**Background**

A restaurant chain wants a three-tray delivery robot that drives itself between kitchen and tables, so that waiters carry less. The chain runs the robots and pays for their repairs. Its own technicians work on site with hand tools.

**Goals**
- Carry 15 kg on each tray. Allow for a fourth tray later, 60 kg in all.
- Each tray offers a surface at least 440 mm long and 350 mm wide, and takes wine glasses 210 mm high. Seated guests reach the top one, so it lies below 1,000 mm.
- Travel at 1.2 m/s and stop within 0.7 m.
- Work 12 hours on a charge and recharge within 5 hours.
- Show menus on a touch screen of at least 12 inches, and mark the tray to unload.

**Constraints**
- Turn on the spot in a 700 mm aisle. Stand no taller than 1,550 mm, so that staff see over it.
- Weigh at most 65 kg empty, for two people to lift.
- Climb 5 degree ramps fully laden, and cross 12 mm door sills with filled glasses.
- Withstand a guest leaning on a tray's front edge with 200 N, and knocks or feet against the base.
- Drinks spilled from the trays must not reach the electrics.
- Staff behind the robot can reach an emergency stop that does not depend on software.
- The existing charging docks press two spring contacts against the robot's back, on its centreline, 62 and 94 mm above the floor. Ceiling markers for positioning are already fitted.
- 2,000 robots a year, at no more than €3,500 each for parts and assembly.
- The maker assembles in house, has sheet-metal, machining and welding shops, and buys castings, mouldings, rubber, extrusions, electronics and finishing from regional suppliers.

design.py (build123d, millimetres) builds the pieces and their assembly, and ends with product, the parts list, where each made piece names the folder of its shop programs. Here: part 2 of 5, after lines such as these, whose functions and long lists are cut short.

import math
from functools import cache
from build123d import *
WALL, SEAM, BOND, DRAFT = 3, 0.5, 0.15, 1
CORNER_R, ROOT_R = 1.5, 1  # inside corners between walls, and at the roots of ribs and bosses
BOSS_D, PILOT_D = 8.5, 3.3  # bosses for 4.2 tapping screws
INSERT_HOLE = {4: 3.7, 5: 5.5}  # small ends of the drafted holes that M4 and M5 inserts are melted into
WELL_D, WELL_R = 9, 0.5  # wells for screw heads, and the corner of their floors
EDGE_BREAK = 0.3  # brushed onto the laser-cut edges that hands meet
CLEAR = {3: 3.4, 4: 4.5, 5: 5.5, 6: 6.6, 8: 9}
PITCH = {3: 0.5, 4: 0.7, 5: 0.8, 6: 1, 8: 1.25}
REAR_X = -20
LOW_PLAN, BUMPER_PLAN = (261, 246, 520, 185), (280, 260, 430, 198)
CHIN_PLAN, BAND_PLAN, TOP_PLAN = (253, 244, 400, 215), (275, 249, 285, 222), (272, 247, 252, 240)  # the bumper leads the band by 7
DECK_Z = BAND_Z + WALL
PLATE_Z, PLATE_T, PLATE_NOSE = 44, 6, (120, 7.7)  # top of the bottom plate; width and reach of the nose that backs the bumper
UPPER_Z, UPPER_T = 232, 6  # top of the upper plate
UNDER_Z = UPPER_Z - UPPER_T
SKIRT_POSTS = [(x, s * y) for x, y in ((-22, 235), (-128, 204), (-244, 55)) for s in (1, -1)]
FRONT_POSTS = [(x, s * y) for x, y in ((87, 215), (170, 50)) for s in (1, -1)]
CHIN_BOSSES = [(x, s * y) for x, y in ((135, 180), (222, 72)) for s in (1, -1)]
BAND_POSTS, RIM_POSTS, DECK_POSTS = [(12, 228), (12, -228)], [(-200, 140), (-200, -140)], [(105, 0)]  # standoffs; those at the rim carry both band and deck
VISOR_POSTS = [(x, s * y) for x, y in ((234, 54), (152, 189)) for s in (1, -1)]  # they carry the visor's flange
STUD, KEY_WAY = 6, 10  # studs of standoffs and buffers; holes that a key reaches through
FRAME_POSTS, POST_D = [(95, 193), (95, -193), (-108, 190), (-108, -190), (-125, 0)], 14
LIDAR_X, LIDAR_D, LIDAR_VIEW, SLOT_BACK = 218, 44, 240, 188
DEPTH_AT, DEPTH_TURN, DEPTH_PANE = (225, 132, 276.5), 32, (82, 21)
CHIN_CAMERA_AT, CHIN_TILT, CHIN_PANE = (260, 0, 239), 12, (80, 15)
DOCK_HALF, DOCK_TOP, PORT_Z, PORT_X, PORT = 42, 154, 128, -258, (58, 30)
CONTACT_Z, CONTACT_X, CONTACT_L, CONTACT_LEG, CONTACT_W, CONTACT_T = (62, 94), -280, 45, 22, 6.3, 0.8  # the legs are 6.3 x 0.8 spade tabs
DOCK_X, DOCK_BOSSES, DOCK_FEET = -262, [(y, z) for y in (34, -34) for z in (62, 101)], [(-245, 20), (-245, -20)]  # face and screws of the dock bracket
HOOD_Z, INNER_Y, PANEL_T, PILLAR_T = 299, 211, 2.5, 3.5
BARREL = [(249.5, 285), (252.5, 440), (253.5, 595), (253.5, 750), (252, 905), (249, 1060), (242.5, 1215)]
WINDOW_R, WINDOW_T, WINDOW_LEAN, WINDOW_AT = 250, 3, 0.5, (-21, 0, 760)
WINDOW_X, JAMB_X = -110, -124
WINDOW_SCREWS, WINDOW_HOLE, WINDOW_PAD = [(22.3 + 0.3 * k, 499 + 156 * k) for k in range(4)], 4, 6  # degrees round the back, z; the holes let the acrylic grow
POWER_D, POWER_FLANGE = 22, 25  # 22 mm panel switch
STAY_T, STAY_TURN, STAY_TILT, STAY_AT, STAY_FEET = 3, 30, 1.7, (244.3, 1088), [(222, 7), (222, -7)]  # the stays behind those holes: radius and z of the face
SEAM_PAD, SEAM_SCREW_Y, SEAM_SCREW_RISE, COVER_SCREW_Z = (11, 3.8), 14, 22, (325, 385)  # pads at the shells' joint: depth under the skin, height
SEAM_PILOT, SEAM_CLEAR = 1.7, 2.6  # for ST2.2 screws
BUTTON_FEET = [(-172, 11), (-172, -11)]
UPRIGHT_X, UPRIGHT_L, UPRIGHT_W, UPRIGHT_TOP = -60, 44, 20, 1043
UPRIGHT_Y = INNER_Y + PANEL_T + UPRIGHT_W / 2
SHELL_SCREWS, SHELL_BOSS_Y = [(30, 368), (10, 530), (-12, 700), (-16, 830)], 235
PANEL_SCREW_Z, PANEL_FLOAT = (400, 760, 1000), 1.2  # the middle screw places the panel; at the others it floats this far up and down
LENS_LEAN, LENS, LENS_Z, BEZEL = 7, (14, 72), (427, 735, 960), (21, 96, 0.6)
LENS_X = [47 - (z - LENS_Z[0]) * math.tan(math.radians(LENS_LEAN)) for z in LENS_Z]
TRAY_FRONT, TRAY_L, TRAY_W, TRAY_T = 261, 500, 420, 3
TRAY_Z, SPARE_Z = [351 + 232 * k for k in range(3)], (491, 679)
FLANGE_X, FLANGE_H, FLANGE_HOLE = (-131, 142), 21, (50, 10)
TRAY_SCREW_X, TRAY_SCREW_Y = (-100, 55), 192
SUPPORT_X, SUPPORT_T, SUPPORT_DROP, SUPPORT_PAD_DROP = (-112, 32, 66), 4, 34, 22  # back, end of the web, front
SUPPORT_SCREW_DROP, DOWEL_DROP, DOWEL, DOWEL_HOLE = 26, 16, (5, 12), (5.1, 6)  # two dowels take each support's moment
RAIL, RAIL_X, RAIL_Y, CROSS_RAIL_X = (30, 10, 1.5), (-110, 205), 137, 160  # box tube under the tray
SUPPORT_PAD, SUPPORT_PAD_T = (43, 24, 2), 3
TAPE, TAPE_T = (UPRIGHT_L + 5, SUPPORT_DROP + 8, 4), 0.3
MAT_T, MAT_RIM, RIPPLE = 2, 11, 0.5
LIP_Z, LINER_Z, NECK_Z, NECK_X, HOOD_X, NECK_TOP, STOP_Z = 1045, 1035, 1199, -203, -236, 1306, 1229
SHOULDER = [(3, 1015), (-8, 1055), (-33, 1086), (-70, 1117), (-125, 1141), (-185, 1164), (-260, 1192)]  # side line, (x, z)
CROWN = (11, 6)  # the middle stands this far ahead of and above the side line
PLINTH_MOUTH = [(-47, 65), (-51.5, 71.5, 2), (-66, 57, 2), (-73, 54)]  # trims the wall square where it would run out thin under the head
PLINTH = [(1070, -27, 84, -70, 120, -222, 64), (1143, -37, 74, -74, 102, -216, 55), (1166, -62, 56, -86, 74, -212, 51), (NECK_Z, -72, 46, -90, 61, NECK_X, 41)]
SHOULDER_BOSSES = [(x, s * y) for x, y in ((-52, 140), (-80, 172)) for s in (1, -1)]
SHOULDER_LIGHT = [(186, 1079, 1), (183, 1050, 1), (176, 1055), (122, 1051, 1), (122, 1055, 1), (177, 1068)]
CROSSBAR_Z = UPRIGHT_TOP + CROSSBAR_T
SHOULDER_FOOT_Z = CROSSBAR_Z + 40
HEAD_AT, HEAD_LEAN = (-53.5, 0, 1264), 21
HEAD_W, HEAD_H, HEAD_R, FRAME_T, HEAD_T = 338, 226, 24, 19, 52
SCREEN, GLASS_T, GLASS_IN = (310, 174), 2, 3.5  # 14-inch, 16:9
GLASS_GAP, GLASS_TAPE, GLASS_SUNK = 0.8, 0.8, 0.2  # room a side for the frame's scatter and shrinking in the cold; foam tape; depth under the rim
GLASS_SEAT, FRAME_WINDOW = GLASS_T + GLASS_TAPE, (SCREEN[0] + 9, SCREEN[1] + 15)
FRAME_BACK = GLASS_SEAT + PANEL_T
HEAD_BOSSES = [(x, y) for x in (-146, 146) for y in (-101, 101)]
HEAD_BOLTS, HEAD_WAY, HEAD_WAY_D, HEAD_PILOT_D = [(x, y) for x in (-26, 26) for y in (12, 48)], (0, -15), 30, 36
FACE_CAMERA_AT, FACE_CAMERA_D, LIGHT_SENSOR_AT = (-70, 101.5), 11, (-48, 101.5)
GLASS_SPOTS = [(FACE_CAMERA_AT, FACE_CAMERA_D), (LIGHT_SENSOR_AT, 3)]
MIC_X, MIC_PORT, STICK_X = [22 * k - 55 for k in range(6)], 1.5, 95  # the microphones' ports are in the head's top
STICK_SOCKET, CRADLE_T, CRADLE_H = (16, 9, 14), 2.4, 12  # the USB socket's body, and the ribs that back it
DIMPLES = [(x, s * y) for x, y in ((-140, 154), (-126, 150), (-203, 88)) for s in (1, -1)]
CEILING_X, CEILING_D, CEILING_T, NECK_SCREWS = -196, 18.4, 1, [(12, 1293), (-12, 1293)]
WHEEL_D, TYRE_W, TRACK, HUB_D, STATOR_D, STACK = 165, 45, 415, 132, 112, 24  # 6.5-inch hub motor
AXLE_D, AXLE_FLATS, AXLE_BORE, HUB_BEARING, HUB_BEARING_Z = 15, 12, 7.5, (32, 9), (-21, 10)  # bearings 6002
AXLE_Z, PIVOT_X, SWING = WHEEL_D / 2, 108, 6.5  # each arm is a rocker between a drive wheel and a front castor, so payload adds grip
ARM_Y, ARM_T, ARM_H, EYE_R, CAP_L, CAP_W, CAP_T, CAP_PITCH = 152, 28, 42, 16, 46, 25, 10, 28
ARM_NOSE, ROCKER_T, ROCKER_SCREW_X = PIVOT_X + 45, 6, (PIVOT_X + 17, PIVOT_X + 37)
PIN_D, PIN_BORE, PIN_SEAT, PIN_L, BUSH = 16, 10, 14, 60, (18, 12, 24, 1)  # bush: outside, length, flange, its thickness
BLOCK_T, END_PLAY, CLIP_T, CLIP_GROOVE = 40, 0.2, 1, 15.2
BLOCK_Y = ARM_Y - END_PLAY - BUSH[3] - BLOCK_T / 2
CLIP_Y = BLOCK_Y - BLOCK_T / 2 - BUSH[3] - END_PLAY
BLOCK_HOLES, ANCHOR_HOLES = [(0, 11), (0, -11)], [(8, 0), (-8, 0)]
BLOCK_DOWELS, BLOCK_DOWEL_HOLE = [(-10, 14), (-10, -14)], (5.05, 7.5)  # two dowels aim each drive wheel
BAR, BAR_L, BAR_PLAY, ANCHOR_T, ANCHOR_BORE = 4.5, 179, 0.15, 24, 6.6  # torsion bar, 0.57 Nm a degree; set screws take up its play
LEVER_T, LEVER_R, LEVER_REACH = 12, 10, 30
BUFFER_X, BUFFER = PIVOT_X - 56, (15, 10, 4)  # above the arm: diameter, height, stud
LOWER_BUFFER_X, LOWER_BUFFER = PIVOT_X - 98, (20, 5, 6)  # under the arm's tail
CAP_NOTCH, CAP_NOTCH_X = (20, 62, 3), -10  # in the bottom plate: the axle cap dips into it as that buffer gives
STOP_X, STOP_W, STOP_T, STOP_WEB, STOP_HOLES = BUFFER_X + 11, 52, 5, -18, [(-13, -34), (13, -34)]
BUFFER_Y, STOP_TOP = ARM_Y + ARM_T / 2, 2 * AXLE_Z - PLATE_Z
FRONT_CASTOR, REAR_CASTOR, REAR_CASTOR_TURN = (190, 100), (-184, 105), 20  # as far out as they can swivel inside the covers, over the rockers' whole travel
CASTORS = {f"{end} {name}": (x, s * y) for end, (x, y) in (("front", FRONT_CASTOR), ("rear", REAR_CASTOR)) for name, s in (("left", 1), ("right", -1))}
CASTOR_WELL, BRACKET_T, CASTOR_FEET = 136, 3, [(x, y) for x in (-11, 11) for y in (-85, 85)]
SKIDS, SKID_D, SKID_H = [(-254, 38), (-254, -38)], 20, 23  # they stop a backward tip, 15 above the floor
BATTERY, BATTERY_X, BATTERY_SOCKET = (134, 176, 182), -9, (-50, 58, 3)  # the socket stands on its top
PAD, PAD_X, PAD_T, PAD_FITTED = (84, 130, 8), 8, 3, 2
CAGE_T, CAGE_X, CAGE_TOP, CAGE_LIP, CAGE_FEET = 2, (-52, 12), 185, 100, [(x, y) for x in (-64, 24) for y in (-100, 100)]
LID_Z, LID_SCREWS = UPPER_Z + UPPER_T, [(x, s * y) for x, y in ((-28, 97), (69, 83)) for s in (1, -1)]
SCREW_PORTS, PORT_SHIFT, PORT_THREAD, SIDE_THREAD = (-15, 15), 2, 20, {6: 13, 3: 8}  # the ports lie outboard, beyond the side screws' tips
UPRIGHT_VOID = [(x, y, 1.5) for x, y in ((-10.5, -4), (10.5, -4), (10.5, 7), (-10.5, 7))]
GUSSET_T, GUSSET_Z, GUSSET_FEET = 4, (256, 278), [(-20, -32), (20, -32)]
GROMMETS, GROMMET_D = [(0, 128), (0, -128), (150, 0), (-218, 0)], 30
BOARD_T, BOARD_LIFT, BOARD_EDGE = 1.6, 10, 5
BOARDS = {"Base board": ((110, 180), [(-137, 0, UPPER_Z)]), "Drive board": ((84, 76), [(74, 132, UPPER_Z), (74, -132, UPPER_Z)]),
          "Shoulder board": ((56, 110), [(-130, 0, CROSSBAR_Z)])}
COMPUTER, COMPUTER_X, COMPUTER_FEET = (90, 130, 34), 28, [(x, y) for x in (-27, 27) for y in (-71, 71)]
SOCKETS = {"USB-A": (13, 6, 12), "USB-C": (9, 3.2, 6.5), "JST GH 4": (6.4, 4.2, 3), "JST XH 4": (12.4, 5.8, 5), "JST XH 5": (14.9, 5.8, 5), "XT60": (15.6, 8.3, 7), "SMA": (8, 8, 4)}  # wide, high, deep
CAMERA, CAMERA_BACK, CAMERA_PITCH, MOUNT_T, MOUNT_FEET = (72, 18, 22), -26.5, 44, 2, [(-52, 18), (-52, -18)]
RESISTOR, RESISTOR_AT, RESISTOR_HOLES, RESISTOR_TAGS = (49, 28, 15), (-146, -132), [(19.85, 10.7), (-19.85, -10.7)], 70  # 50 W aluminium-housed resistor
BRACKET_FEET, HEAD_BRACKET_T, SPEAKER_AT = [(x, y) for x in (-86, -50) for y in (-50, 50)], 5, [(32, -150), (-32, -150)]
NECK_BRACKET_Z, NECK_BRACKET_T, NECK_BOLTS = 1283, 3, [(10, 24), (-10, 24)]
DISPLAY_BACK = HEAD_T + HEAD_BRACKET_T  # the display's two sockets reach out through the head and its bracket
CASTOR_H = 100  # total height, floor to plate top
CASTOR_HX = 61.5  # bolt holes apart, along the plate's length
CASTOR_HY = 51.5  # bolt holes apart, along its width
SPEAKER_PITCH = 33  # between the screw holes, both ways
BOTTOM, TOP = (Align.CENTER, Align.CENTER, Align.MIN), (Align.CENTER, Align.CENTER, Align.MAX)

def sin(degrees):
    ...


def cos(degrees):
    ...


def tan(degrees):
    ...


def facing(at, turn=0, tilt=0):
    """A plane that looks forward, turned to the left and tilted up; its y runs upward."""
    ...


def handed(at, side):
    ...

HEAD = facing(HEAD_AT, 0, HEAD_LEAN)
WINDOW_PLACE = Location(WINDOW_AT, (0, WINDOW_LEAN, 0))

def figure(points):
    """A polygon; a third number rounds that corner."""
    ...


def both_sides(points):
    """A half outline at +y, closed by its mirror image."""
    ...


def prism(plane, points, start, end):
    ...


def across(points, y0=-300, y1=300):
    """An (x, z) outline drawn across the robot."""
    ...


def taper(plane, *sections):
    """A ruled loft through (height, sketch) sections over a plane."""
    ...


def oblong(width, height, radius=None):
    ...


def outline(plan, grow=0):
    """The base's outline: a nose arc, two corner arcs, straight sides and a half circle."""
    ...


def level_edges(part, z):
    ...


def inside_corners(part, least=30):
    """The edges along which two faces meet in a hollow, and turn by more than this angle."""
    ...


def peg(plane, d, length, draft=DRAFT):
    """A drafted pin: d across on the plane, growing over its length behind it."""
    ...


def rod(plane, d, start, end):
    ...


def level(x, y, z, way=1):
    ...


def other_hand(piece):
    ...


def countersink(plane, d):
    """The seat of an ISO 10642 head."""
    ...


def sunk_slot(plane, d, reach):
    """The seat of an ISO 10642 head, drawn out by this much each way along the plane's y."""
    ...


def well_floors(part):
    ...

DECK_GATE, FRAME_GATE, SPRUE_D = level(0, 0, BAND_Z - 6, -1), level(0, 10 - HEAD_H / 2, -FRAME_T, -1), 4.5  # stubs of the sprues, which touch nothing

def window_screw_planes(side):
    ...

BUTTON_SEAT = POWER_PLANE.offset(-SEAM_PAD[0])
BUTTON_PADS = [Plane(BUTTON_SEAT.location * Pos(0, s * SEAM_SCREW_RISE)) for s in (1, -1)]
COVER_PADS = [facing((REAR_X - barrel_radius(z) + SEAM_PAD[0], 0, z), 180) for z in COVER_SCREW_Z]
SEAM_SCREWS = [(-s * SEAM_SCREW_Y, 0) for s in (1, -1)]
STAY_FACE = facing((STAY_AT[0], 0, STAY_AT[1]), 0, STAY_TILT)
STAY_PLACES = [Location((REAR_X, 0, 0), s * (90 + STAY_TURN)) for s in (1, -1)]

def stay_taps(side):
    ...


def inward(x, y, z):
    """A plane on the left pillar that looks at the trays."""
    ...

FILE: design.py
def lens_planes(side=1):
    return [Plane((x, side * INNER_Y, z), (side * cos(LENS_LEAN), 0, side * sin(LENS_LEAN)), (0, -side, 0)) for x, z in zip(LENS_X, LENS_Z)]


@cache
def make_inner_panel_left():
    edge = [(42, DECK_Z + SEAM), (59, 326, 60), (77, 395, 120), (63.5, 540), (41.5, 730), (18.5, 920), (7.5, 1010), (-2, LIP_Z - 1)]
    back = [(-33, LIP_Z - 1), (-35, UPRIGHT_TOP - SEAM), (-140, UPRIGHT_TOP - SEAM), (-140, 1020, 10), (JAMB_X + 3.5, 990, 20), (JAMB_X + 3.5, DECK_Z + SEAM)]
    with BuildPart() as part:
        add(across(edge + back, INNER_Y, INNER_Y + PANEL_T))
        for x, z in SHELL_SCREWS:  # wells for the screws of the pillar shell
            floor = Plane((x, SHELL_BOSS_Y, z), z_dir=(0, 1, 0))
            add(peg(floor, 13, SHELL_BOSS_Y - INNER_Y - 1))
            add([peg(floor.offset(-PANEL_T), WELL_D, 30), rod(floor, CLEAR[4], -5, 1)], mode=Mode.SUBTRACT)
        fillet(well_floors(part), WELL_R)
        fillet(inside_corners(part), CORNER_R)
        with BuildSketch(inward(0, INNER_Y, 0)):
            with Locations(*[(UPRIGHT_X, z - TRAY_T - SUPPORT_PAD_DROP) for z in (*TRAY_Z, *SPARE_Z)]):
                RectangleRounded(SUPPORT_PAD[0] + 1.5, SUPPORT_PAD[1] + 3, 1)
        extrude(amount=-PANEL_T, mode=Mode.SUBTRACT)
        with BuildSketch(*lens_planes()):
            RectangleRounded(*LENS, 3)
        extrude(amount=-PANEL_T, mode=Mode.SUBTRACT)
        with BuildSketch(*lens_planes()):
            RectangleRounded(*BEZEL[:2], 4)
        extrude(amount=-BEZEL[2], mode=Mode.SUBTRACT)
        low, middle, high = (inward(UPRIGHT_X, INNER_Y, z) for z in PANEL_SCREW_Z)
        add([countersink(middle, 3), sunk_slot(low, 3, PANEL_FLOAT), sunk_slot(high, 3, PANEL_FLOAT)], mode=Mode.SUBTRACT)
    return part.part


def make_inner_panel_right():
    return other_hand(make_inner_panel_left())


def make_tray_lens():
    with BuildPart() as part:
        add(taper(Plane.XY, (-PANEL_T, oblong(LENS[0] - 0.4, LENS[1] - 0.4, 3)), (0, oblong(LENS[0] - 0.6, LENS[1] - 0.6, 2.9))))
        add(taper(Plane.XY, (-PANEL_T - 1.5, oblong(LENS[0] + 5, LENS[1] + 8, 3)), (-PANEL_T, oblong(LENS[0] + 4.8, LENS[1] + 7.8, 2.9))))
        add(taper(Plane.XY, (-PANEL_T - 2, oblong(LENS[0] - 4, LENS[1] - 4, 1.5)), (-2, oblong(LENS[0] - 4.2, LENS[1] - 4.2, 1.4))), mode=Mode.SUBTRACT)
    return part.part


def make_blanking_tape():
    with BuildPart() as part:
        with BuildSketch():
            RectangleRounded(*TAPE)
        extrude(amount=TAPE_T)
    return part.part


@cache
def round_barrel(inset):
    with BuildPart() as part:
        for radius, z in BARREL:
            with BuildSketch(level(REAR_X, 0, z)):
                Circle(radius - inset)
        loft()
    return part.part


def make_joint_cover():
    """The black strap that joins the two pillar shells inside, under the window. Two hollow ridges lie on the shells' pads."""
    def ridge(pad, grow):
        return taper(pad, (-grow, oblong(180, SEAM_PAD[1] + 2 + 2 * grow, 1)), (20, oblong(180, SEAM_PAD[1] + 4 + 2 * grow, 1)))
    with BuildPart() as part:
        add(round_barrel(PILLAR_T + BOND))
        add(prism(Plane.YZ, [(-82, HOOD_Z), (82, HOOD_Z), (82, 437, 3), (-82, 437, 3)], -300, -200), mode=Mode.INTERSECT)
        add(round_barrel(PILLAR_T + PANEL_T) - [ridge(pad, PANEL_T) for pad in COVER_PADS], mode=Mode.SUBTRACT)
        for pad in COVER_PADS:
            seat = prism(pad, both_sides([(SEAM_SCREW_Y + 4, 10), (-SEAM_SCREW_Y - 4, 10)]), -1, 0)
            add([ridge(pad.offset(-SEAM), 0) - seat, *holes(pad, SEAM_SCREWS, SEAM_CLEAR)], mode=Mode.SUBTRACT)
    return part.part


def window_blank():
    """The rear window laid flat, as (way round from the middle, height, corner radius)."""
    side = (WINDOW_R - WINDOW_T / 2) * math.pi / 180
    half = [(48, -281, 12), (74, -319, 12), (125, -315, 600), (220, -299, 600), (69.3 * side, -277, 6), (68.3 * side, 226, 60), (56 * side, 285, 120), (140, 312, 400), (50, 322, 400)]
    return [*half, *((-s, z, r) for s, z, r in half[::-1])]


def make_rear_window():
    """The blank, wrapped round its drum; its edges stay square to the sheet."""
    mid = WINDOW_R - WINDOW_T / 2

    def wrapped(edge, radius):
        spots = [edge.position_at(k / 8) for k in range(9)]
        return Edge.make_spline([Vector(-radius * math.cos(p.X / mid), radius * math.sin(p.X / mid), p.Y) for p in spots], parameters=list(range(9)))
    rim = Shell([Face.make_surface_from_curves(wrapped(edge, mid - 5), wrapped(edge, mid + 5)) for edge in figure(window_blank()).edges()])
    with BuildPart() as drum:
        Cylinder(WINDOW_R, 800)
        Hole(WINDOW_R - WINDOW_T)
    with BuildPart() as part:
        add(min(drum.part.split(rim, keep=Keep.ALL), key=lambda solid: solid.volume))
        add([WINDOW_PLACE.inverse() * rod(plane, WINDOW_HOLE, -5, 1) for s in (1, -1) for plane in window_screw_planes(s)], mode=Mode.SUBTRACT)
    return part.part


# ---------------------------------------------------------------- shoulder, neck and head
@cache
def under_shoulder(inset):
    """All that lies under the shoulder's crowned top."""
    line = []
    for k, (x, z) in enumerate(SHOULDER):
        (x0, z0), (x1, z1) = SHOULDER[max(k - 1, 0)], SHOULDER[min(k + 1, len(SHOULDER) - 1)]
        line.append(Vector(x, z) + Vector(z0 - z1, x1 - x0).normalized() * inset)
    with BuildPart() as part:
        for y in (-INNER_Y - 9, 0, INNER_Y + 9):
            rise = Vector(*CROWN) * (1 - (y / INNER_Y) ** 2)
            with BuildSketch(Plane.XZ.offset(y)):
                with BuildLine():
                    top = Spline(*[p + rise for p in line])
                    Polyline(top @ 1, (-290, 950), (0, 950), top @ 0)
                make_face()
        loft()
    return part.part


def shoulder_plan(half, front=60):
    with BuildSketch() as sketch:
        with BuildLine():
            back = CenterArc((REAR_X, 0), half, 90, 180)
            Polyline(back @ 1, (front, -half), (front, half), back @ 0)
        make_face()
    return sketch.sketch


def plinth(inset):
    rows = [(z - inset / 2 * (z < NECK_Z) + inset / 3 * (z == NECK_Z), figure(both_sides([(x0 - inset, y0 - inset / 2, 14 - inset), (x1 - inset / 3, y1 - 1.1 * inset, 14 - inset), (x2 + inset, y2 - inset, 12 - inset)])))
            for z, x0, y0, x1, y1, x2, y2 in PLINTH]
    return taper(Plane.XY, *rows)


@cache
def head_body(inset):
    """The bulk of the head's back, in the head's own plane."""
    with BuildPart() as part:
        rows = ((-FRAME_T + 22 * (inset != 0), 0.6 * (inset != 0), HEAD_R), (-37 + inset, -1, HEAD_R - 1), (-HEAD_T + inset, -40, 14))
        add(taper(Plane.XY, *[(z, oblong(HEAD_W + 2 * (grow - inset), HEAD_H + 2 * (grow - inset), radius - inset)) for z, grow, radius in rows]))
        fillet(level_edges(part, rows[1][0]), 9 - inset)
        fillet(level_edges(part, rows[2][0]), 45 - inset)
    return part.part


def grille_spots():
    return [(5 * column + 2.5 * (row % 2) - 60, 1107 + 4.5 * row) for row in range(8) for column in range(25 - row % 2)]


def shoulder_windows():
    lights = [prism(Plane.YZ, [(s * y, *rest) for y, *rest in SHOULDER_LIGHT], -28, 120) for s in (1, -1)]
    return lights + [rod(facing((-32, y, z)), 2.4, -10, 2) for y, z in grille_spots()]


@cache
def shoulder_moulding():
    def drum(inset):
        return taper(Plane.XY, (LIP_Z - inset, shoulder_plan(INNER_Y - 0.3 - inset)), (1210, shoulder_plan(INNER_Y - 2.4 - inset)))
    with BuildPart() as room:
        add(under_shoulder(WALL) & drum(2.5))
        roof = room.faces().sort_by(Axis.Z)[-1]
        fillet([e for e in roof.edges() if e.center().Z > LIP_Z], CORNER_R)
    with BuildPart() as part:
        add(under_shoulder(0) & drum(0))
        add(under_shoulder(12), mode=Mode.SUBTRACT)
        add(plinth(0) - under_shoulder(WALL + 2))
        fillet(inside_corners(part), CORNER_R)
        add(room.part, mode=Mode.SUBTRACT)
        add(plinth(WALL), mode=Mode.SUBTRACT)
        add(HEAD * head_body(-SEAM), mode=Mode.SUBTRACT)
        with BuildSketch(Plane.XY.offset(PLINTH[1][0])):
            add(figure(both_sides(PLINTH_MOUTH)))
        extrude(amount=30, taper=-DRAFT, mode=Mode.SUBTRACT)
        for x, y in SHOULDER_BOSSES:
            add(peg(level(x, y, SHOULDER_FOOT_Z, -1), 10, 50) & under_shoulder(1.5))
            add(peg(level(x, y, SHOULDER_FOOT_Z + 55), INSERT_HOLE[4], 56, 0.5) & under_shoulder(WALL + SEAM), mode=Mode.SUBTRACT)  # for an M4 insert
        add([rod(level(x, y, SHOULDER_FOOT_Z), 3, 0, 100) - under_shoulder(1.5) for x, y in DIMPLES], mode=Mode.SUBTRACT)
    return part.part


def make_shoulder():
    with BuildPart() as part:
        add(shoulder_moulding())
        add(shoulder_windows(), mode=Mode.SUBTRACT)
    return part.part


@cache
def make_shoulder_lens_left():
    plug = taper(Plane.YZ, *[(x, offset(figure(SHOULDER_LIGHT), -less, kind=Kind.INTERSECTION)) for x, less in ((-26, BOND), (10, BOND + 0.4))])
    with BuildPart() as part:
        add(plug & under_shoulder(-SEAM))
        add(under_shoulder(WALL - SEAM), mode=Mode.SUBTRACT)
    return part.part


def make_shoulder_lens_right():
    return other_hand(make_shoulder_lens_left())


def liner_plan(inset):
    with BuildSketch() as sketch:
        with Locations((REAR_X, 0)):
            Circle(240 - inset)
        with Locations((3 - 1500, 0)):  # follows the shoulder's lip
            Circle(1500 - inset, mode=Mode.INTERSECT)
        Rectangle(600, 2 * (INNER_Y - 4 - inset), mode=Mode.INTERSECT)
        fillet([v for v in sketch.vertices() if abs(v.Y) > 100], 12 - inset)
    return sketch.sketch


def make_liner():
    """The shoulder's black underside."""
    with BuildPart() as part:
        add(taper(Plane.XY, (LINER_Z, liner_plan(1.2)), (1100, liner_plan(0))))
        add(taper(Plane.XY, (LINER_Z + PANEL_T, liner_plan(1.2 + PANEL_T)), (1102, liner_plan(PANEL_T))), mode=Mode.SUBTRACT)
        add(across([(40, LIP_Z - SEAM), (-33, LIP_Z - SEAM), (-35, UPRIGHT_TOP - SEAM), (-160, UPRIGHT_TOP - SEAM), (-170, 1062), (-280, 1098), (-280, 1120), (40, 1120)]), mode=Mode.SUBTRACT)
        for x, y in SHOULDER_BOSSES:  # screw wells
            add(peg(level(x, y, UPRIGHT_TOP), 14, UPRIGHT_TOP - LINER_Z - 1))
            add([peg(level(x, y, UPRIGHT_TOP - PANEL_T), WELL_D, 12), rod(level(x, y, UPRIGHT_TOP), CLEAR[4], -5, 1)], mode=Mode.SUBTRACT)
        fillet(well_floors(part), WELL_R)
        fillet(inside_corners(part), CORNER_R)
    return part.part


def neck_body(inset):
    side = [(NECK_X + inset, NECK_Z + 2 - inset), (NECK_X + inset, 1262 + inset, 10 + inset), (HOOD_X + inset, 1275 + 0.7 * inset), (HOOD_X + inset, NECK_TOP - inset, 4 - inset),
            (-60, NECK_TOP + 2 - inset), (-60, NECK_Z + 0.2 - inset)]
    with BuildPart() as part:
        add(across(side))
        add(prism(Plane.XY, both_sides([(-50, 68 - inset), (-226 + inset / 2, 37 - inset), (-240, 26 - 1.4 * inset)]), 1150, 1350), mode=Mode.INTERSECT)
        for s in (1, -1):  # finger recesses, and the crease under the hood
            plane = Plane((NECK_X, s * 41, 0), (cos(10), s * sin(10), 0), (s * sin(10), -cos(10), 0))
            sections = [(-s * deep, figure([(-5, 1209 - grow), (47 + grow, 1210 - grow, 5), (39 + grow, 1245 + grow, 5), (-5, 1246 + grow)])) for deep, grow in ((-4 - inset, inset / 2), (1, 4 + 1.3 * inset))]
            rows = ((-2.5 - inset, 1262 - inset / 4, 1267 + inset / 2), (1, 1257 - inset / 4, 1270 + 1.3 * inset))
            crease = [(-s * deep, figure([(-45, low + 5), (170, low - 19), (170, high - 19), (-45, high + 5)])) for deep, low, high in rows]
            for cut in (sections, crease):
                add(taper(plane, *cut), mode=Mode.SUBTRACT)
    return part.part


def neck_windows():
    return [rod(level(CEILING_X, 0, NECK_TOP), CEILING_D, SEAM - CEILING_T, 80) + rod(level(CEILING_X, 0, NECK_TOP), CEILING_D - 3, -4, 0)]


@cache
def neck_moulding():
    with BuildPart() as part:
        add(neck_body(0))
        add([neck_body(PANEL_T), HEAD * head_body(-1.5 * SEAM)], mode=Mode.SUBTRACT)
        add(prism(HEAD, [(-99, -99), (99, -99), (99, 99), (-99, 99)], -20, 60), mode=Mode.SUBTRACT)
        fillet(inside_corners(part), PANEL_T / 2)
        add(rod(facing((NECK_X, 0, STOP_Z)), 16.2, -1, 5), mode=Mode.SUBTRACT)  # 16 mm panel switch
        add([countersink(facing((HOOD_X, y, z), 180), 3) for y, z in NECK_SCREWS], mode=Mode.SUBTRACT)
    return part.part


def make_neck():
    with BuildPart() as part:
        add(neck_moulding())
        add(neck_windows(), mode=Mode.SUBTRACT)
    return part.part


def head_slots(side):
    plane = Plane((side * HEAD_W / 2, 0, -11), (0, 1, 0), (side, 0, 0))
    return [prism(plane, both_sides([(y + 0.8, 3.5), (y - 0.8, 3.5)]), -5, 2) for y in (-30 + 3.4 * k for k in range(21))]


ROOF = Plane((0, HEAD_H / 2 - 2.7, -(FRAME_T + FRAME_BACK) / 2), (1, 0, 0), (0, FRAME_T - FRAME_BACK, 0.2))  # inside of the head frame's top wall


def head_ports():
    top, (width, height, _) = Plane(ROOF.origin, (1, 0, 0), (0, 1, 0)), SOCKETS["USB-A"]
    return holes(top, [(x, 0) for x in MIC_X], MIC_PORT, -2, 5) + [prism(top, both_sides([(STICK_X + s * width / 2, height / 2) for s in (1, -1)]), -2, 5)]


def head_plan(less):
    return oblong(HEAD_W - 2 * less, HEAD_H - 2 * less, HEAD_R - less)


def socket_cradle():
    """A wall behind the USB socket that takes the push of a plug. One cheek ties it to the frame's top; the other stops short of the microphones' board."""
    width, _, deep = STICK_SOCKET
    floor = level(STICK_X, ROOF.origin.Y - deep - 0.1, 0)

    def plan(less):
        inner, outer, back = width / 2 + BOND + less, width / 2 + CRADLE_T - less, less - CRADLE_T
        return figure([(-outer, back), (outer, back), (outer, deep + 1), (inner, deep + 1), (inner, -less), (-inner, -less), (-inner, deep - 4 - less), (-outer, deep - 4 - less)])
    return taper(floor, (-GLASS_SEAT, plan(0)), (-FRAME_BACK - CRADLE_H, plan(0.13)))


@cache
def head_frame_moulding():
    with BuildPart() as part:
        add(taper(Plane.XY, (-FRAME_T, head_plan(0)), (GLASS_SUNK, head_plan(0.8))))
        fillet(level_edges(part, GLASS_SUNK), 1.2)
        add(taper(Plane.XY, (-FRAME_T, head_plan(2.6)), (-FRAME_BACK, head_plan(2.8))), mode=Mode.SUBTRACT)
        fillet(inside_corners(part), CORNER_R)
        add(taper(Plane.XY, (-GLASS_SEAT, head_plan(GLASS_IN - GLASS_GAP)), (GLASS_SUNK, head_plan(GLASS_IN - GLASS_GAP - 0.1))), mode=Mode.SUBTRACT)  # seat of the cover glass
        fillet(inside_corners(part), ROOT_R)
        with BuildSketch(Plane.XY.offset(-GLASS_SEAT)):
            RectangleRounded(*FRAME_WINDOW, 1)
            with Locations(FACE_CAMERA_AT):
                Circle(FACE_CAMERA_D / 2)
        extrude(amount=-2 * PANEL_T, taper=-DRAFT, mode=Mode.SUBTRACT)
        add([peg(level(x, y, -FRAME_T, -1), BOSS_D, FRAME_T - 4) for x, y in HEAD_BOSSES])
        fillet([e for e in inside_corners(part) if e.is_closed], ROOT_R)
        add([socket_cradle(), peg(FRAME_GATE, SPRUE_D, FRAME_T - 4, 0.6)])
        add([peg(level(x, y, -FRAME_BACK), PILOT_D - 0.2, 20, 0.5) for x, y in HEAD_BOSSES], mode=Mode.SUBTRACT)
    return part.part


def make_head_frame():
    with BuildPart() as part:
        add(head_frame_moulding())
        add(head_slots(1) + head_slots(-1) + head_ports(), mode=Mode.SUBTRACT)
    return part.part


def make_glass_tape():
    with BuildPart() as part:
        with BuildSketch():
            add(head_plan(GLASS_IN + SEAM))
            RectangleRounded(*(size + 2 * SEAM for size in FRAME_WINDOW), 2, mode=Mode.SUBTRACT)
            for at, d in GLASS_SPOTS:
                with Locations(at):
                    Circle(d / 2, mode=Mode.SUBTRACT)
        extrude(amount=GLASS_TAPE)
    return part.part


PILOT_END = level(*HEAD_WAY, 1 - DISPLAY_BACK, -1)

def make_head_shell():
    with BuildPart() as part:
        add(head_body(0))
        add(head_body(WALL) - [peg(level(x, y, -FRAME_T), 13, 30) for x, y in HEAD_BOSSES], mode=Mode.SUBTRACT)
        add([peg(level(x, y, -FRAME_T - PANEL_T), WELL_D, 30) for x, y in HEAD_BOSSES], mode=Mode.SUBTRACT)
        with Locations(*HEAD_BOSSES):
            Hole(CLEAR[4] / 2)
        add([peg(level(x, y, 10 - HEAD_T), 12, 8) for x, y in HEAD_BOLTS])
        add([peg(level(x, y, 11 - HEAD_T), INSERT_HOLE[5], 12, 0.5) for x, y in HEAD_BOLTS], mode=Mode.SUBTRACT)  # for M5 inserts
        with Locations(*NECK_BOLTS):  # room for the screws' tips
            Hole(CLEAR[5] / 2)
        add(peg(PILOT_END, HEAD_PILOT_D - 1, HEAD_BRACKET_T, 5))  # pilot in the bracket
        add(peg(PILOT_END, HEAD_WAY_D, 10), mode=Mode.SUBTRACT)
    return part.part


# ---------------------------------------------------------------- sheet metal
def strip(line, t, bend=1):
    """The section of a sheet whose middle follows this line; bend is the inner radius, in thicknesses."""
    ways = [(Vector(b) - Vector(a)).normalized() for a, b in zip(line, line[1:])]
    rails = {1: [], -1: []}
    for k, point in enumerate(line):
        a, b = ways[max(k - 1, 0)], ways[min(k, len(ways) - 1)]
        mitre, turn = Vector(-a.Y - b.Y, a.X + b.X) * (t / 2 / (1 + a.dot(b))), a.cross(b).Z
        for side, rail in rails.items():
            corner = Vector(point) + mitre * side
            rail.append((corner.X, corner.Y, t * (bend if turn * side > 0 else bend + 1)) if abs(turn) > 1e-6 else (corner.X, corner.Y))
    return rails[1] + rails[-1][::-1]


def rims(plate):
    """The outline of a level plate and of its ways for keys, on both its faces."""
    return [edge for face in plate.faces().filter_by(Plane.XY) for wire in face.wires() if wire.length > 3 * KEY_WAY for edge in wire.edges()]


def holes(plane, spots, d, start=-8, end=8):
    return [rod(plane.shift_origin(plane.from_local_coords(spot)), d, start, end) for spot in spots]


def around(centre, spots):
    return [(centre[0] + x, centre[1] + y) for x, y in spots]


def corners(length, width):
    return [(x * length / 2, y * width / 2) for x in (-1, 1) for y in (-1, 1)]


def board_holes(name):
    length, width = BOARDS[name][0]
    return [(x * (length / 2 - BOARD_EDGE), y * (width / 2 - BOARD_EDGE)) for x in (-1, 1) for y in ((-1, 0, 1) if width > 150 else (-1, 1))]


def board_posts(*names):
    return [spot for name in names for at in BOARDS[name][1] for spot in around(at, board_holes(name))]


def placed(places, spots):
    return [tuple((place * Pos(x, y)).position)[:2] for place in places for x, y in spots]


FRONT_CASTORS = [Pos(*handed(FRONT_CASTOR, s)) for s in (1, -1)]
REAR_CASTORS = [Location((*handed(REAR_CASTOR, s), 0), -s * REAR_CASTOR_TURN) for s in (1, -1)]
CASTOR_SCREWS, CASTOR_HOLES = placed(REAR_CASTORS, CASTOR_FEET), corners(CASTOR_HX, CASTOR_HY)
ROCKER_SCREWS = [(x, s * BUFFER_Y) for s in (1, -1) for x in ROCKER_SCREW_X]
STAY_SCREWS = placed(STAY_PLACES, STAY_FEET)
BLOCK_SCREWS = [spot for s in (1, -1) for spot in around((PIVOT_X, s * BLOCK_Y), BLOCK_HOLES)] + around((PIVOT_X, 0), ANCHOR_HOLES)
BLOCK_PINS = both_sides(around((PIVOT_X, BLOCK_Y), BLOCK_DOWELS))
STOP_SCREWS = both_sides(around((STOP_X, BUFFER_Y), STOP_HOLES))
STOP_TAPS = [(s * (STOP_X - BUFFER_X), 0) for s in (1, -1)]  # one serves on the left, the other on the right
PORT_SCREWS = [(UPRIGHT_X + x, s * (UPRIGHT_Y + PORT_SHIFT)) for s in (1, -1) for x in SCREW_PORTS]
GUSSET_SCREWS = [(UPRIGHT_X + x, s * (INNER_Y + PANEL_T + y)) for s in (1, -1) for x, y in GUSSET_FEET]
MOUNT_PLACES = [Location((*handed(DEPTH_AT, s)[:2], UPPER_Z), s * DEPTH_TURN) for s in (1, -1)]
MOUNT_SCREWS = placed(MOUNT_PLACES, MOUNT_FEET)
LIDAR_SCREWS = [(LIDAR_X, y) for _, y in MOUNT_FEET]
COMPUTER_SCREWS = around((COMPUTER_X, 0), COMPUTER_FEET)
RESISTOR_SCREWS = around(RESISTOR_AT, RESISTOR_HOLES)
UPPER_TAPS = {6: GUSSET_SCREWS, 5: LID_SCREWS, 4: BAND_POSTS + RIM_POSTS + DECK_POSTS + VISOR_POSTS + SKIRT_POSTS + FRONT_POSTS, 3: MOUNT_SCREWS + RESISTOR_SCREWS + board_posts("Base board", "Drive board")}
LOWER_BUFFERS = both_sides([(LOWER_BUFFER_X, BUFFER_Y)])
BOTTOM_TAPS = {6: CASTOR_SCREWS + STOP_SCREWS + DOCK_FEET + SKIDS + LOWER_BUFFERS, 4: CAGE_FEET}
BRACKET_FACE = HEAD.offset(-HEAD_T)


def make_bottom_plate(brushed=True):
    with BuildPart() as part:
        with BuildSketch(Plane.XY.offset(PLATE_Z)) as plan:
            add(outline(LOW_PLAN, PLATE_NOSE[1]))
            with Locations((LOW_PLAN[0], 0)):
                Rectangle(40, PLATE_NOSE[0], mode=Mode.INTERSECT)
            add(outline(LOW_PLAN, 3))
            with Locations(*both_sides([(0, (TRACK + TYRE_W) / 2)])):  # open to the side, where the wheels come off
                RectangleRounded(WHEEL_D, 2 * TYRE_W + 8, 6, mode=Mode.SUBTRACT)
            fillet([v for v in plan.vertices() if abs(v.Y) > 230 and abs(abs(v.X) - WHEEL_D / 2) < 0.01], 5)
            with Locations(*both_sides([(CAP_NOTCH_X, ARM_Y + ARM_T)])):
                RectangleRounded(*CAP_NOTCH, mode=Mode.SUBTRACT)
            fillet([v for v in plan.vertices() if abs(v.Y) > BUFFER_Y and abs(abs(v.X - CAP_NOTCH_X) - CAP_NOTCH[0] / 2) < 0.01], CAP_NOTCH[2])
            with Locations(*CASTORS.values()):
                Circle(CASTOR_WELL / 2, mode=Mode.SUBTRACT)
            wells = [edge for edge in plan.edges().filter_by(GeomType.CIRCLE) if abs(edge.radius - CASTOR_WELL / 2) < 0.01]
            fillet([v for v in plan.vertices() if sum(v in edge.vertices() for edge in wells) == 1], 5)
            with Locations(*[(x - KEY_WAY / 2, y) for x, y in FRONT_POSTS[:2]]):
                SlotCenterToCenter(KEY_WAY, KEY_WAY, mode=Mode.SUBTRACT)
            for spots, d in ((FRAME_POSTS + BLOCK_SCREWS, CLEAR[6]), (SKIRT_POSTS[2:], KEY_WAY), (BLOCK_PINS, DOWEL[0]), *((spots, d) for d, spots in BOTTOM_TAPS.items())):
                with Locations(*spots):
                    Circle(d / 2, mode=Mode.SUBTRACT)
        extrude(amount=-PLATE_T)
        if brushed:
            chamfer(rims(part), EDGE_BREAK)
    return part.part


def make_upper_plate():
    with BuildPart() as part:
        with BuildSketch(Plane.XY.offset(UPPER_Z)):
            add(outline(CHIN_PLAN, -2))
            with Locations((LIDAR_X + 25 + 50, 0)):
                Rectangle(100, 400, mode=Mode.SUBTRACT)
            with Locations((BATTERY_X, 0)):  # the battery is lifted out through here
                RectangleRounded(BATTERY[0] + 6, BATTERY[1] + 2, 5, mode=Mode.SUBTRACT)
            for spots, d in ((GROMMETS, GROMMET_D), (FRAME_POSTS + PORT_SCREWS, CLEAR[6]), (CHIN_BOSSES, CLEAR[4]), (LIDAR_SCREWS, CLEAR[3]),
                             *((spots, d) for d, spots in UPPER_TAPS.items())):
                with Locations(*spots):
                    Circle(d / 2, mode=Mode.SUBTRACT)
        extrude(amount=-UPPER_T)
    return part.part


def make_castor_bracket():
    low, high, leg = PLATE_Z + BRACKET_T / 2, CASTOR_H + BRACKET_T / 2, (CASTOR_WELL + BRACKET_T) / 2 + 1
    with BuildPart() as part:
        add(prism(Plane.YZ, strip([(-97, low), (-leg, low), (-leg, high), (leg, high), (leg, low), (97, low)], BRACKET_T), -50, 50))
        add(prism(Plane.XY, both_sides([(43, 40, 5), (21, 58, 5), (21, 93.5, 5), (-21, 93.5, 5), (-21, 58, 5), (-43, 40, 5)]), 0, 200), mode=Mode.INTERSECT)
        with Locations(*CASTOR_HOLES):
            Hole(CLEAR[8] / 2)
        with Locations(*CASTOR_FEET):
            Hole(CLEAR[6] / 2)
    return part.part


def make_rocker_plate():
    """It carries a front castor on the swing arm's nose, and is turned over for the right side."""
    (x, y), back = FRONT_CASTOR, ROCKER_SCREW_X[0] - 10
    with BuildPart() as part:
        with BuildSketch():
            add(figure([(x + 41, y - 36, 10), (x + 41, y + 36, 10), (ARM_NOSE + 6, ARM_Y + ARM_T, 10), (back, ARM_Y + ARM_T, 5), (back, ARM_Y, 10), (x - 41, y - 36, 10)]))
            with Locations(*around(FRONT_CASTOR, CASTOR_HOLES)):
                Circle(CLEAR[8] / 2, mode=Mode.SUBTRACT)
            with Locations(*ROCKER_SCREWS[:2]):
                Circle(CLEAR[6] / 2, mode=Mode.SUBTRACT)
        extrude(amount=ROCKER_T / 2, both=True)
    return part.part


def make_dock_bracket():
    """It leads the push of docking into the bottom plate."""
    low, web, face = PLATE_Z + BRACKET_T / 2, DOCK_X + BRACKET_T / 2, Plane.YZ.offset(DOCK_X)
    with BuildPart() as part:
        add(across(strip([(DOCK_FEET[0][0] + 8, low), (web, low), (web, DOCK_BOSSES[1][1] + 7)], BRACKET_T), 1 - DOCK_HALF, DOCK_HALF - 1))
        add(holes(level(0, 0, low), DOCK_FEET, CLEAR[6]) + holes(face, DOCK_BOSSES, CLEAR[4]), mode=Mode.SUBTRACT)
        with BuildSketch(face):  # ways for the contacts' plugs
            with Locations(*[(s * (CONTACT_L - CONTACT_T) / 2, z) for s in (1, -1) for z in CONTACT_Z]):
                RectangleRounded(11, 12, 2)
        extrude(amount=BRACKET_T, mode=Mode.SUBTRACT)
    return part.part


def make_stop_bracket():
    low, high = PLATE_Z + STOP_T / 2, STOP_TOP + STOP_T / 2
    with BuildPart() as part:
        add(prism(Plane.YZ, strip([(STOP_HOLES[0][1] - 22, low), (STOP_WEB, low), (STOP_WEB, high), (10, high)], STOP_T, 1.5), -STOP_W / 2, STOP_W / 2))
        add(holes(level(0, 0, low), STOP_HOLES, CLEAR[6]) + holes(level(0, 0, high), STOP_TAPS, 4), mode=Mode.SUBTRACT)
    return part.part


def make_battery_cage():
    low = PLATE_Z + CAGE_T / 2
    lip, wall = ((size + CAGE_T) / 2 + 1 for size in BATTERY[:2])
    with BuildPart() as part:
        add(prism(Plane.YZ, strip([(-wall, CAGE_TOP), (-wall, low), (wall, low), (wall, CAGE_TOP)], CAGE_T), *CAGE_X))
        add(across(strip(around((BATTERY_X, low), [(-lip, CAGE_LIP), (-lip, 0), (lip, 0), (lip, CAGE_LIP)]), CAGE_T), -40, 40))
        with BuildSketch(Plane.XY.offset(PLATE_Z)):
            with Locations(*[(x, 0) for x, y in CAGE_FEET if y > 0]):
                RectangleRounded(16, 2 * CAGE_FEET[1][1] + 16, 4)
        extrude(amount=CAGE_T)
        with Locations(*CAGE_FEET):
            Hole(CLEAR[4] / 2)
    return part.part


def make_battery_lid():
    (back, wide), _, (front, narrow), _ = LID_SCREWS
    with BuildPart() as part:
        add(prism(Plane.XY, both_sides([(front + 9, narrow + 9, 6), (back + 26, narrow + 9, 6), (back + 10, wide + 9, 6), (back - 10, wide + 9, 6)]), UPPER_Z, LID_Z))
        add(holes(level(0, 0, LID_Z), LID_SCREWS, CLEAR[5]) + holes(level(0, 0, LID_Z), COMPUTER_SCREWS, 4), mode=Mode.SUBTRACT)
    return part.part


def make_battery_pad():
    with BuildPart() as part:
        extrude(oblong(*PAD), amount=PAD_T)
    return part.part


def make_gusset():
    with BuildPart() as part:
        add(prism(Plane.YZ, strip([(-44, UPPER_Z + GUSSET_T / 2), (-GUSSET_T / 2, UPPER_Z + GUSSET_T / 2), (-GUSSET_T / 2, GUSSET_Z[1] + 10)], GUSSET_T), -31, 31))
        add(holes(level(0, 0, UPPER_Z), GUSSET_FEET, CLEAR[6]), mode=Mode.SUBTRACT)
        add(holes(Plane.XZ, [(x, z) for x in SCREW_PORTS for z in GUSSET_Z], CLEAR[6]), mode=Mode.SUBTRACT)
    return part.part


def camera_mount(height, tilt, feet):
    face = facing((0, 0, height - UPPER_Z), 0, -tilt)
    top = face.from_local_coords((0, CAMERA[1] / 2, CAMERA_BACK - MOUNT_T / 2))
    heel = top.X - (top.Z - MOUNT_T / 2) * tan(tilt)
    with BuildPart() as part:
        add(across(strip([(feet[0][0] - 8, MOUNT_T / 2), (heel, MOUNT_T / 2), (top.X, top.Z)], MOUNT_T), -28, 28))
        add(holes(Plane.XY, feet, CLEAR[3]) + holes(face.offset(CAMERA_BACK), [(s * CAMERA_PITCH / 2, 2) for s in (1, -1)], CLEAR[3], -3, 1), mode=Mode.SUBTRACT)
        add(prism(face, [(-4, 12), (-4, -2, 2), (4, -2, 2), (4, 12)], CAMERA_BACK - 3, CAMERA_BACK + 1), mode=Mode.SUBTRACT)  # way for the lead
    return part.part


def make_camera_mount():
    return camera_mount(DEPTH_AT[2], 0, MOUNT_FEET)


def make_chin_mount():
    return camera_mount(CHIN_CAMERA_AT[2], CHIN_TILT, around((-CHIN_CAMERA_AT[0], 0), LIDAR_SCREWS))


def make_crossbar():
    end, front, back = UPRIGHT_Y + UPRIGHT_W / 2 + PORT_SHIFT, UPRIGHT_X + UPRIGHT_L / 2 + 2, UPRIGHT_X - UPRIGHT_L / 2 - 2
    with BuildPart() as part:
        add(prism(Plane.XY, both_sides([(-28, 70, 5), (front, 85, 5), (front, end, 6), (back, end, 6), (-150, 202, 5), (-125, 150, 30), (-160, 70, 10), (-160, 35, 10), (-182, 20, 5)]), UPRIGHT_TOP, CROSSBAR_Z))
        for spots, d in ((PORT_SCREWS, CLEAR[6]), (BRACKET_FEET, CLEAR[5]), (SHOULDER_BOSSES, CLEAR[4]), (STAY_SCREWS + BUTTON_FEET, 4), (board_posts("Shoulder board"), 3)):
            add(holes(level(0, 0, CROSSBAR_Z), spots, d), mode=Mode.SUBTRACT)
    return part.part


def make_shell_stay():
    """It holds a pillar shell's top to the crossbar. One pair of threads serves on the left, the other on the right."""
    top, low = STAY_FACE.from_local_coords((0, 29, -STAY_T / 2)), CROSSBAR_Z + STAY_T / 2
    with BuildPart() as part:
        add(across(strip([(STAY_FEET[0][0] - 7, low), (top.X + (top.Z - low) * tan(STAY_TILT), low), (top.X, top.Z)], STAY_T), -13, 13))
        fillet([e for e in part.edges().filter_by(Axis(top, STAY_FACE.z_dir)) if e.center().Z > STAY_AT[1]], 4)
        add(holes(level(0, 0, low), STAY_FEET, CLEAR[4]) + holes(STAY_FACE, stay_taps(1) + stay_taps(-1), 3), mode=Mode.SUBTRACT)
    return part.part


def make_button_bracket():
    """It carries the power button, and ties both pillar shells to the crossbar at their joint."""
    knee, top = (BUTTON_SEAT.from_local_coords((0, y, -STAY_T / 2)) for y in (-SEAM_SCREW_RISE - 14, SEAM_SCREW_RISE + 6))
    low = CROSSBAR_Z + STAY_T / 2
    with BuildPart() as part:
        add(across(strip([(BUTTON_FEET[0][0] + 8, low), (-200, low), (knee.X, knee.Z), (top.X, top.Z)], STAY_T), -19, 19))
        add(holes(level(0, 0, low), BUTTON_FEET, CLEAR[4]) + holes(BUTTON_SEAT, [(0, 0)], POWER_D + 0.2), mode=Mode.SUBTRACT)
        add([one for pad in BUTTON_PADS for one in holes(pad, SEAM_SCREWS, SEAM_CLEAR)], mode=Mode.SUBTRACT)
    return part.part


def make_button_collar():
    return ring(POWER_FLANGE, POWER_FLANGE - 2, 0, SEAM_PAD[0])


def make_head_bracket():
    top, low = BRACKET_FACE.from_local_coords((0, HEAD_BOLTS[1][1] + 10, -HEAD_BRACKET_T / 2)), CROSSBAR_Z + HEAD_BRACKET_T / 2
    with BuildPart() as part:
        add(across(strip([(BRACKET_FEET[0][0] - 10, low), (top.X + (top.Z - low) * tan(HEAD_LEAN), low), (top.X, top.Z)], HEAD_BRACKET_T), -66, 66))
        add([prism(BRACKET_FACE, [(s * 68, -132), (s * 36, -100, 10), (s * 36, 70), (s * 68, 70)], -6, 2) for s in (1, -1)], mode=Mode.SUBTRACT)
        for spots, d in ((HEAD_BOLTS, CLEAR[5]), ([HEAD_WAY], HEAD_PILOT_D), (NECK_BOLTS, 4), (SPEAKER_AT, 37), (SPEAKER_SCREWS, 3)):
            add(holes(BRACKET_FACE, spots, d), mode=Mode.SUBTRACT)
        add(holes(level(0, 0, low), BRACKET_FEET, 5, -4, 4), mode=Mode.SUBTRACT)
    return part.part


SPEAKER_SCREWS = [spot for at in SPEAKER_AT for spot in around(at, corners(SPEAKER_PITCH, SPEAKER_PITCH))]


def make_neck_bracket():
    foot, high = BRACKET_FACE.from_local_coords((0, 14, -HEAD_BRACKET_T - NECK_BRACKET_T / 2)), NECK_BRACKET_Z - NECK_BRACKET_T / 2
    tab = HOOD_X + PANEL_T + NECK_BRACKET_T / 2
    with BuildPart() as part:
        add(across(strip([(foot.X, foot.Z), (foot.X - (high - foot.Z) * tan(HEAD_LEAN), high), (tab, high), (tab, NECK_TOP - 6)], NECK_BRACKET_T), -20, 20))
        add(holes(BRACKET_FACE.offset(-HEAD_BRACKET_T), NECK_BOLTS, CLEAR[4]) + holes(Plane.YZ.offset(tab), NECK_SCREWS, 3), mode=Mode.SUBTRACT)
    return part.part


def tray_outline(inset=0):
    half, back = TRAY_W / 2 - 2 * TRAY_T - SEAM, TRAY_FRONT - TRAY_L
    with BuildSketch() as sketch:
        add(figure(both_sides([(TRAY_FRONT, half, 112), (-142, half, 24), (-203, 158, 140), (back, 82, 100)])))
        if inset:
            offset(amount=-inset)
    return sketch.sketch


TRAY_SCREWS = [(x, s * TRAY_SCREW_Y) for s in (1, -1) for x in TRAY_SCREW_X]


def make_tray(brushed=True):
    side = (TRAY_W - TRAY_T) / 2
    with BuildPart() as part:
        extrude(tray_outline(), amount=-TRAY_T)
        if brushed:
            chamfer(rims(part), EDGE_BREAK)
        add(prism(Plane.YZ, strip([(-side, FLANGE_H - TRAY_T), (-side, -TRAY_T / 2), (side, -TRAY_T / 2), (side, FLANGE_H - TRAY_T)], TRAY_T), *FLANGE_X))
        fillet(part.edges().filter_by(Axis.Y).group_by(Axis.Z)[-1], 2)
        if brushed:
            chamfer(part.edges().filter_by(Axis.X).group_by(Axis.Z)[-1], EDGE_BREAK)
        add(holes(Plane.XZ, [FLANGE_HOLE], 4, -TRAY_W, TRAY_W), mode=Mode.SUBTRACT)
        with Locations(*TRAY_SCREWS):
            CounterSinkHole(CLEAR[4] / 2, 1.12 * 4, counter_sink_angle=90)
    return part.part


def box_tube(length):
    width, height, wall = RAIL
    with BuildPart() as part:
        with BuildSketch(Plane.YZ):
            RectangleRounded(width, height, wall)
            Rectangle(width - 2 * wall, height - 2 * wall, mode=Mode.SUBTRACT)
        extrude(amount=length / 2, both=True)
    return part.part


def make_tray_rail():
    return box_tube(RAIL_X[1] - RAIL_X[0])


def make_cross_rail():
    return box_tube(2 * RAIL_Y - RAIL[0])


@cache
def make_tray_support_left():
    """An angle whose web stands beside the pillar and takes the tray's overhang on edge."""
    back, end, front = SUPPORT_X
    web, mid, inner = INNER_Y + PANEL_T - SUPPORT_PAD_T - SUPPORT_T / 2, -SUPPORT_T / 2, TRAY_SCREW_Y - 26
    edge, half = web - 2 * SUPPORT_T, SUPPORT_PAD[0] / 2 + 4
    with BuildPart() as part:
        add(prism(Plane.YZ, strip([(inner, mid), (web, mid), (web, -SUPPORT_DROP)], SUPPORT_T), back, front))
        add(prism(Plane.XY, [(back, inner + 16, 4), (-20, inner, 20), (front, inner, 6), (front, edge, 6), (end, edge, 1.5), (end, 220), (back, 220)], -50, 5), mode=Mode.INTERSECT)
        add(across([(back, 5), (back, -22, 3), (UPRIGHT_X - half, -SUPPORT_DROP, 5), (UPRIGHT_X + half, -SUPPORT_DROP, 5), (end, -20, 3), (end, -10), (front, -10), (front, 5)]), mode=Mode.INTERSECT)
        add(holes(Plane.XY, TRAY_SCREWS[:2], 4), mode=Mode.SUBTRACT)
        for drop, d in ((SUPPORT_SCREW_DROP, CLEAR[6]), (DOWEL_DROP, DOWEL[0])):
            add(holes(inward(UPRIGHT_X, web, -drop), [(x, 0) for x in SCREW_PORTS], d, -SUPPORT_T, SUPPORT_T), mode=Mode.SUBTRACT)
    return part.part


def make_tray_support_right():
    return other_hand(make_tray_support_left())


def make_support_pad():
    """Tack-welded to the support, it reaches through the inner panel to the upright."""
    with BuildPart() as part:
        extrude(oblong(*SUPPORT_PAD), amount=SUPPORT_PAD_T)
        for drop, d in ((SUPPORT_SCREW_DROP, CLEAR[6]), (DOWEL_DROP, DOWEL[0])):
            with Locations(*[(x, SUPPORT_PAD_DROP - drop) for x in SCREW_PORTS]):
                Hole(d / 2)
    return part.part


def make_mat():
    with BuildPart() as part:
        add(taper(Plane.XY, (0, tray_outline()), (MAT_RIM, tray_outline(0.4))))
        add(taper(Plane.XY, (MAT_T, tray_outline(7)), (MAT_RIM, tray_outline(5))), mode=Mode.SUBTRACT)
        fillet(level_edges(part, MAT_RIM), 1.5)
        with BuildSketch(level(TRAY_FRONT - TRAY_L / 2, 0, MAT_T)):  # ripples against slipping
            for radius in (60, 46, 32, 18):
                with GridLocations(130, 124, 3, 3):
                    Circle(radius)
                    Circle(radius - 5, mode=Mode.SUBTRACT)
        extrude(amount=RIPPLE)
    return part.part


def make_dock_contact():
    side = (CONTACT_L - CONTACT_T) / 2
    with BuildPart() as part:
        with BuildSketch(Plane.XZ):
            add(figure([(-CONTACT_L / 2, -CONTACT_LEG), (-CONTACT_L / 2, CONTACT_T, 3 * CONTACT_T), (CONTACT_L / 2, CONTACT_T, 3 * CONTACT_T), (CONTACT_L / 2, -CONTACT_LEG)]))
            add(figure([(CONTACT_T / 2 - side, -CONTACT_LEG), (CONTACT_T / 2 - side, 0, 2 * CONTACT_T), (side - CONTACT_T / 2, 0, 2 * CONTACT_T), (side - CONTACT_T / 2, -CONTACT_LEG)]), mode=Mode.SUBTRACT)
        extrude(amount=CONTACT_W / 2, both=True)
    return part.part


# ---------------------------------------------------------------- machined pieces
def tapped(at, along, d, deep):
    """A blind tapped hole, drilled three pitches deeper."""
    plane, core = Plane(at, z_dir=along), d - PITCH[d]
    return rod(plane, d, -0.5, deep) + rod(plane, core, 0, deep + 3 * PITCH[d])


def make_frame_post():
    with BuildPart() as part:
        Cylinder(POST_D / 2, UNDER_Z - PLATE_Z, align=BOTTOM)
        add([tapped(*hole) for hole in POST_TAPS], mode=Mode.SUBTRACT)
    return part.part


POST_TAPS = [((0, 0, 0), (0, 0, 1), 6, 15), ((0, 0, UNDER_Z - PLATE_Z), (0, 0, -1), 6, 15)]
UPRIGHT_TAPS = [(x, z, 6) for z in (*GUSSET_Z, *(h - TRAY_T - SUPPORT_SCREW_DROP for h in (*TRAY_Z, *SPARE_Z))) for x in SCREW_PORTS] + [(0, z, 3) for z in PANEL_SCREW_Z]
UPRIGHT_DOWELS = [(x, z - TRAY_T - DOWEL_DROP) for z in (*TRAY_Z, *SPARE_Z) for x in SCREW_PORTS]
ARM_END, NOSE_HALF = SEAM - AXLE_FLATS / 2, CASTOR_H - AXLE_Z
ARM_TAPS = [((ARM_END, s * CAP_PITCH / 2, ARM_T / 2), (1, 0, 0), 6, 17) for s in (1, -1)]
ARM_TAPS += [((x, s * NOSE_HALF, ARM_T / 2), (0, -s, 0), 6, 12) for s in (1, -1) for x in ROCKER_SCREW_X]  # one pair serves on the left, the other on the right
ARM_GRUB_Z = (PIN_SEAT + ARM_T) / 2
AXLE_SLOT = AXLE_D / 2 + 0.1
ARM = both_sides([(ARM_NOSE, NOSE_HALF, 2), (PIVOT_X - 10, NOSE_HALF, 30), (BUFFER_X + 14, ARM_H / 2, 30), (ARM_END, ARM_H / 2, 1), (ARM_END, AXLE_SLOT, 1),
                  (AXLE_FLATS / 2, AXLE_SLOT, 3.05)])  # the slot's floor is wider than the axle's 9 mm flat
LEVER = both_sides([(LEVER_REACH + 9, LEVER_R, 3), (-LEVER_R, LEVER_R, 6)])
BLOCK = [(-EYE_R, PLATE_Z - AXLE_Z, 1), (EYE_R, PLATE_Z - AXLE_Z, 1), (EYE_R, EYE_R, 12), (-EYE_R, EYE_R, 12)]
BLOCK_FOOT = Plane.XZ.offset(AXLE_Z - PLATE_Z)


def upright_section():
    with BuildSketch() as sketch:
        RectangleRounded(UPRIGHT_L, UPRIGHT_W, 3)
        add(figure(UPRIGHT_VOID), mode=Mode.SUBTRACT)
        with Locations(*[(x, PORT_SHIFT) for x in SCREW_PORTS]):
            Circle(2.5, mode=Mode.SUBTRACT)
    return sketch.sketch


def make_upright():
    with BuildPart() as part:
        with BuildSketch(Plane.XY.offset(UPPER_Z)):
            add(upright_section())
        extrude(amount=UPRIGHT_TOP - UPPER_Z)
        add([rod(level(x, PORT_SHIFT, z), 6, -PORT_THREAD, PORT_THREAD) for x in SCREW_PORTS for z in (UPPER_Z, UPRIGHT_TOP)], mode=Mode.SUBTRACT)
        add([tapped((x, -UPRIGHT_W / 2, z), (0, 1, 0), d, SIDE_THREAD[d]) for x, z, d in UPRIGHT_TAPS], mode=Mode.SUBTRACT)
        add(holes(Plane.XZ.offset(UPRIGHT_W / 2), UPRIGHT_DOWELS, DOWEL_HOLE[0], -DOWEL_HOLE[1], 0), mode=Mode.SUBTRACT)
    return part.part


def make_swing_arm():
    with BuildPart() as part:
        extrude(figure(ARM), amount=ARM_T)
        with Locations((PIVOT_X, 0)):
            Cylinder(PIN_D / 2, PIN_SEAT, align=BOTTOM, mode=Mode.SUBTRACT)
            Cone(PIN_D / 2 + 0.5, PIN_D / 2, 0.5, align=BOTTOM, mode=Mode.SUBTRACT)
            Box(BAR + BAR_PLAY, BAR + BAR_PLAY, ARM_T, align=BOTTOM, mode=Mode.SUBTRACT)
        add([tapped(*hole) for hole in ARM_TAPS] + [rod(inward(PIVOT_X, 0, ARM_GRUB_Z), 4, 0, NOSE_HALF)], mode=Mode.SUBTRACT)
    return part.part


def make_axle_cap():
    with BuildPart() as part:
        Box(CAP_W, CAP_L, CAP_T, align=BOTTOM)
        with GridLocations(0, CAP_PITCH, 1, 2):
            Hole(CLEAR[6] / 2)
    return part.part


PIN_GROOVE = PIN_SEAT + ARM_Y - CLIP_Y
PIN_PRESS, PIN_RUN = PIN_D + 0.06, PIN_D - 0.06


def make_pivot_pin():
    with BuildPart() as part:
        Cylinder(PIN_RUN / 2, PIN_L, align=BOTTOM)
        Cylinder(PIN_PRESS / 2, PIN_SEAT - 0.5, align=BOTTOM)
        chamfer(level_edges(part, 0) + level_edges(part, PIN_L), 0.5)
        with BuildSketch(Plane.XY.offset(PIN_GROOVE)):  # DIN 471 groove
            Circle(PIN_D)
            Circle(CLIP_GROOVE / 2, mode=Mode.SUBTRACT)
        extrude(amount=CLIP_T + 0.1, mode=Mode.SUBTRACT)
        Hole(PIN_BORE / 2)
    return part.part


def block_taps(spots):
    return [((x, PLATE_Z - AXLE_Z, z), (0, 1, 0), 6, 13) for x, z in spots]


def bearing_block(thickness, bore, spots, dowels=()):
    with BuildPart() as part:
        extrude(figure(BLOCK), amount=thickness / 2, both=True)
        Hole(bore / 2)
        chamfer([e for e in part.edges().filter_by(GeomType.CIRCLE) if abs(e.radius - bore / 2) < 1e-6], 0.5)
        add([tapped(*hole) for hole in block_taps(spots)] + holes(BLOCK_FOOT, dowels, BLOCK_DOWEL_HOLE[0], -BLOCK_DOWEL_HOLE[1], 0), mode=Mode.SUBTRACT)
    return part.part


def make_pivot_block():
    return bearing_block(BLOCK_T, BUSH[0], BLOCK_HOLES, BLOCK_DOWELS)

def make_anchor_block():
    return bearing_block(ANCHOR_T, ANCHOR_BORE, ANCHOR_HOLES)


def make_torsion_bar():
    with BuildPart() as part:
        Box(BAR, BAR, BAR_L, align=TOP)
    return part.part


def make_preload_lever():
    with BuildPart() as part:
        with BuildSketch():
            add(figure(LEVER))
            Rectangle(BAR + BAR_PLAY, BAR + BAR_PLAY, mode=Mode.SUBTRACT)
        extrude(amount=LEVER_T / 2, both=True)
        add([rod(inward(LEVER_REACH, 0, 0), 6, -LEVER_R, LEVER_R), rod(inward(0, 0, 0), 4, -LEVER_R, 0)], mode=Mode.SUBTRACT)
    return part.part


def board(name):
    with BuildPart() as part:
        extrude(oblong(*BOARDS[name][0], 3), amount=BOARD_T)
        with Locations(*board_holes(name)):
            Hole(1.6)
    return part.part


def make_base_board():
    return board("Base board")
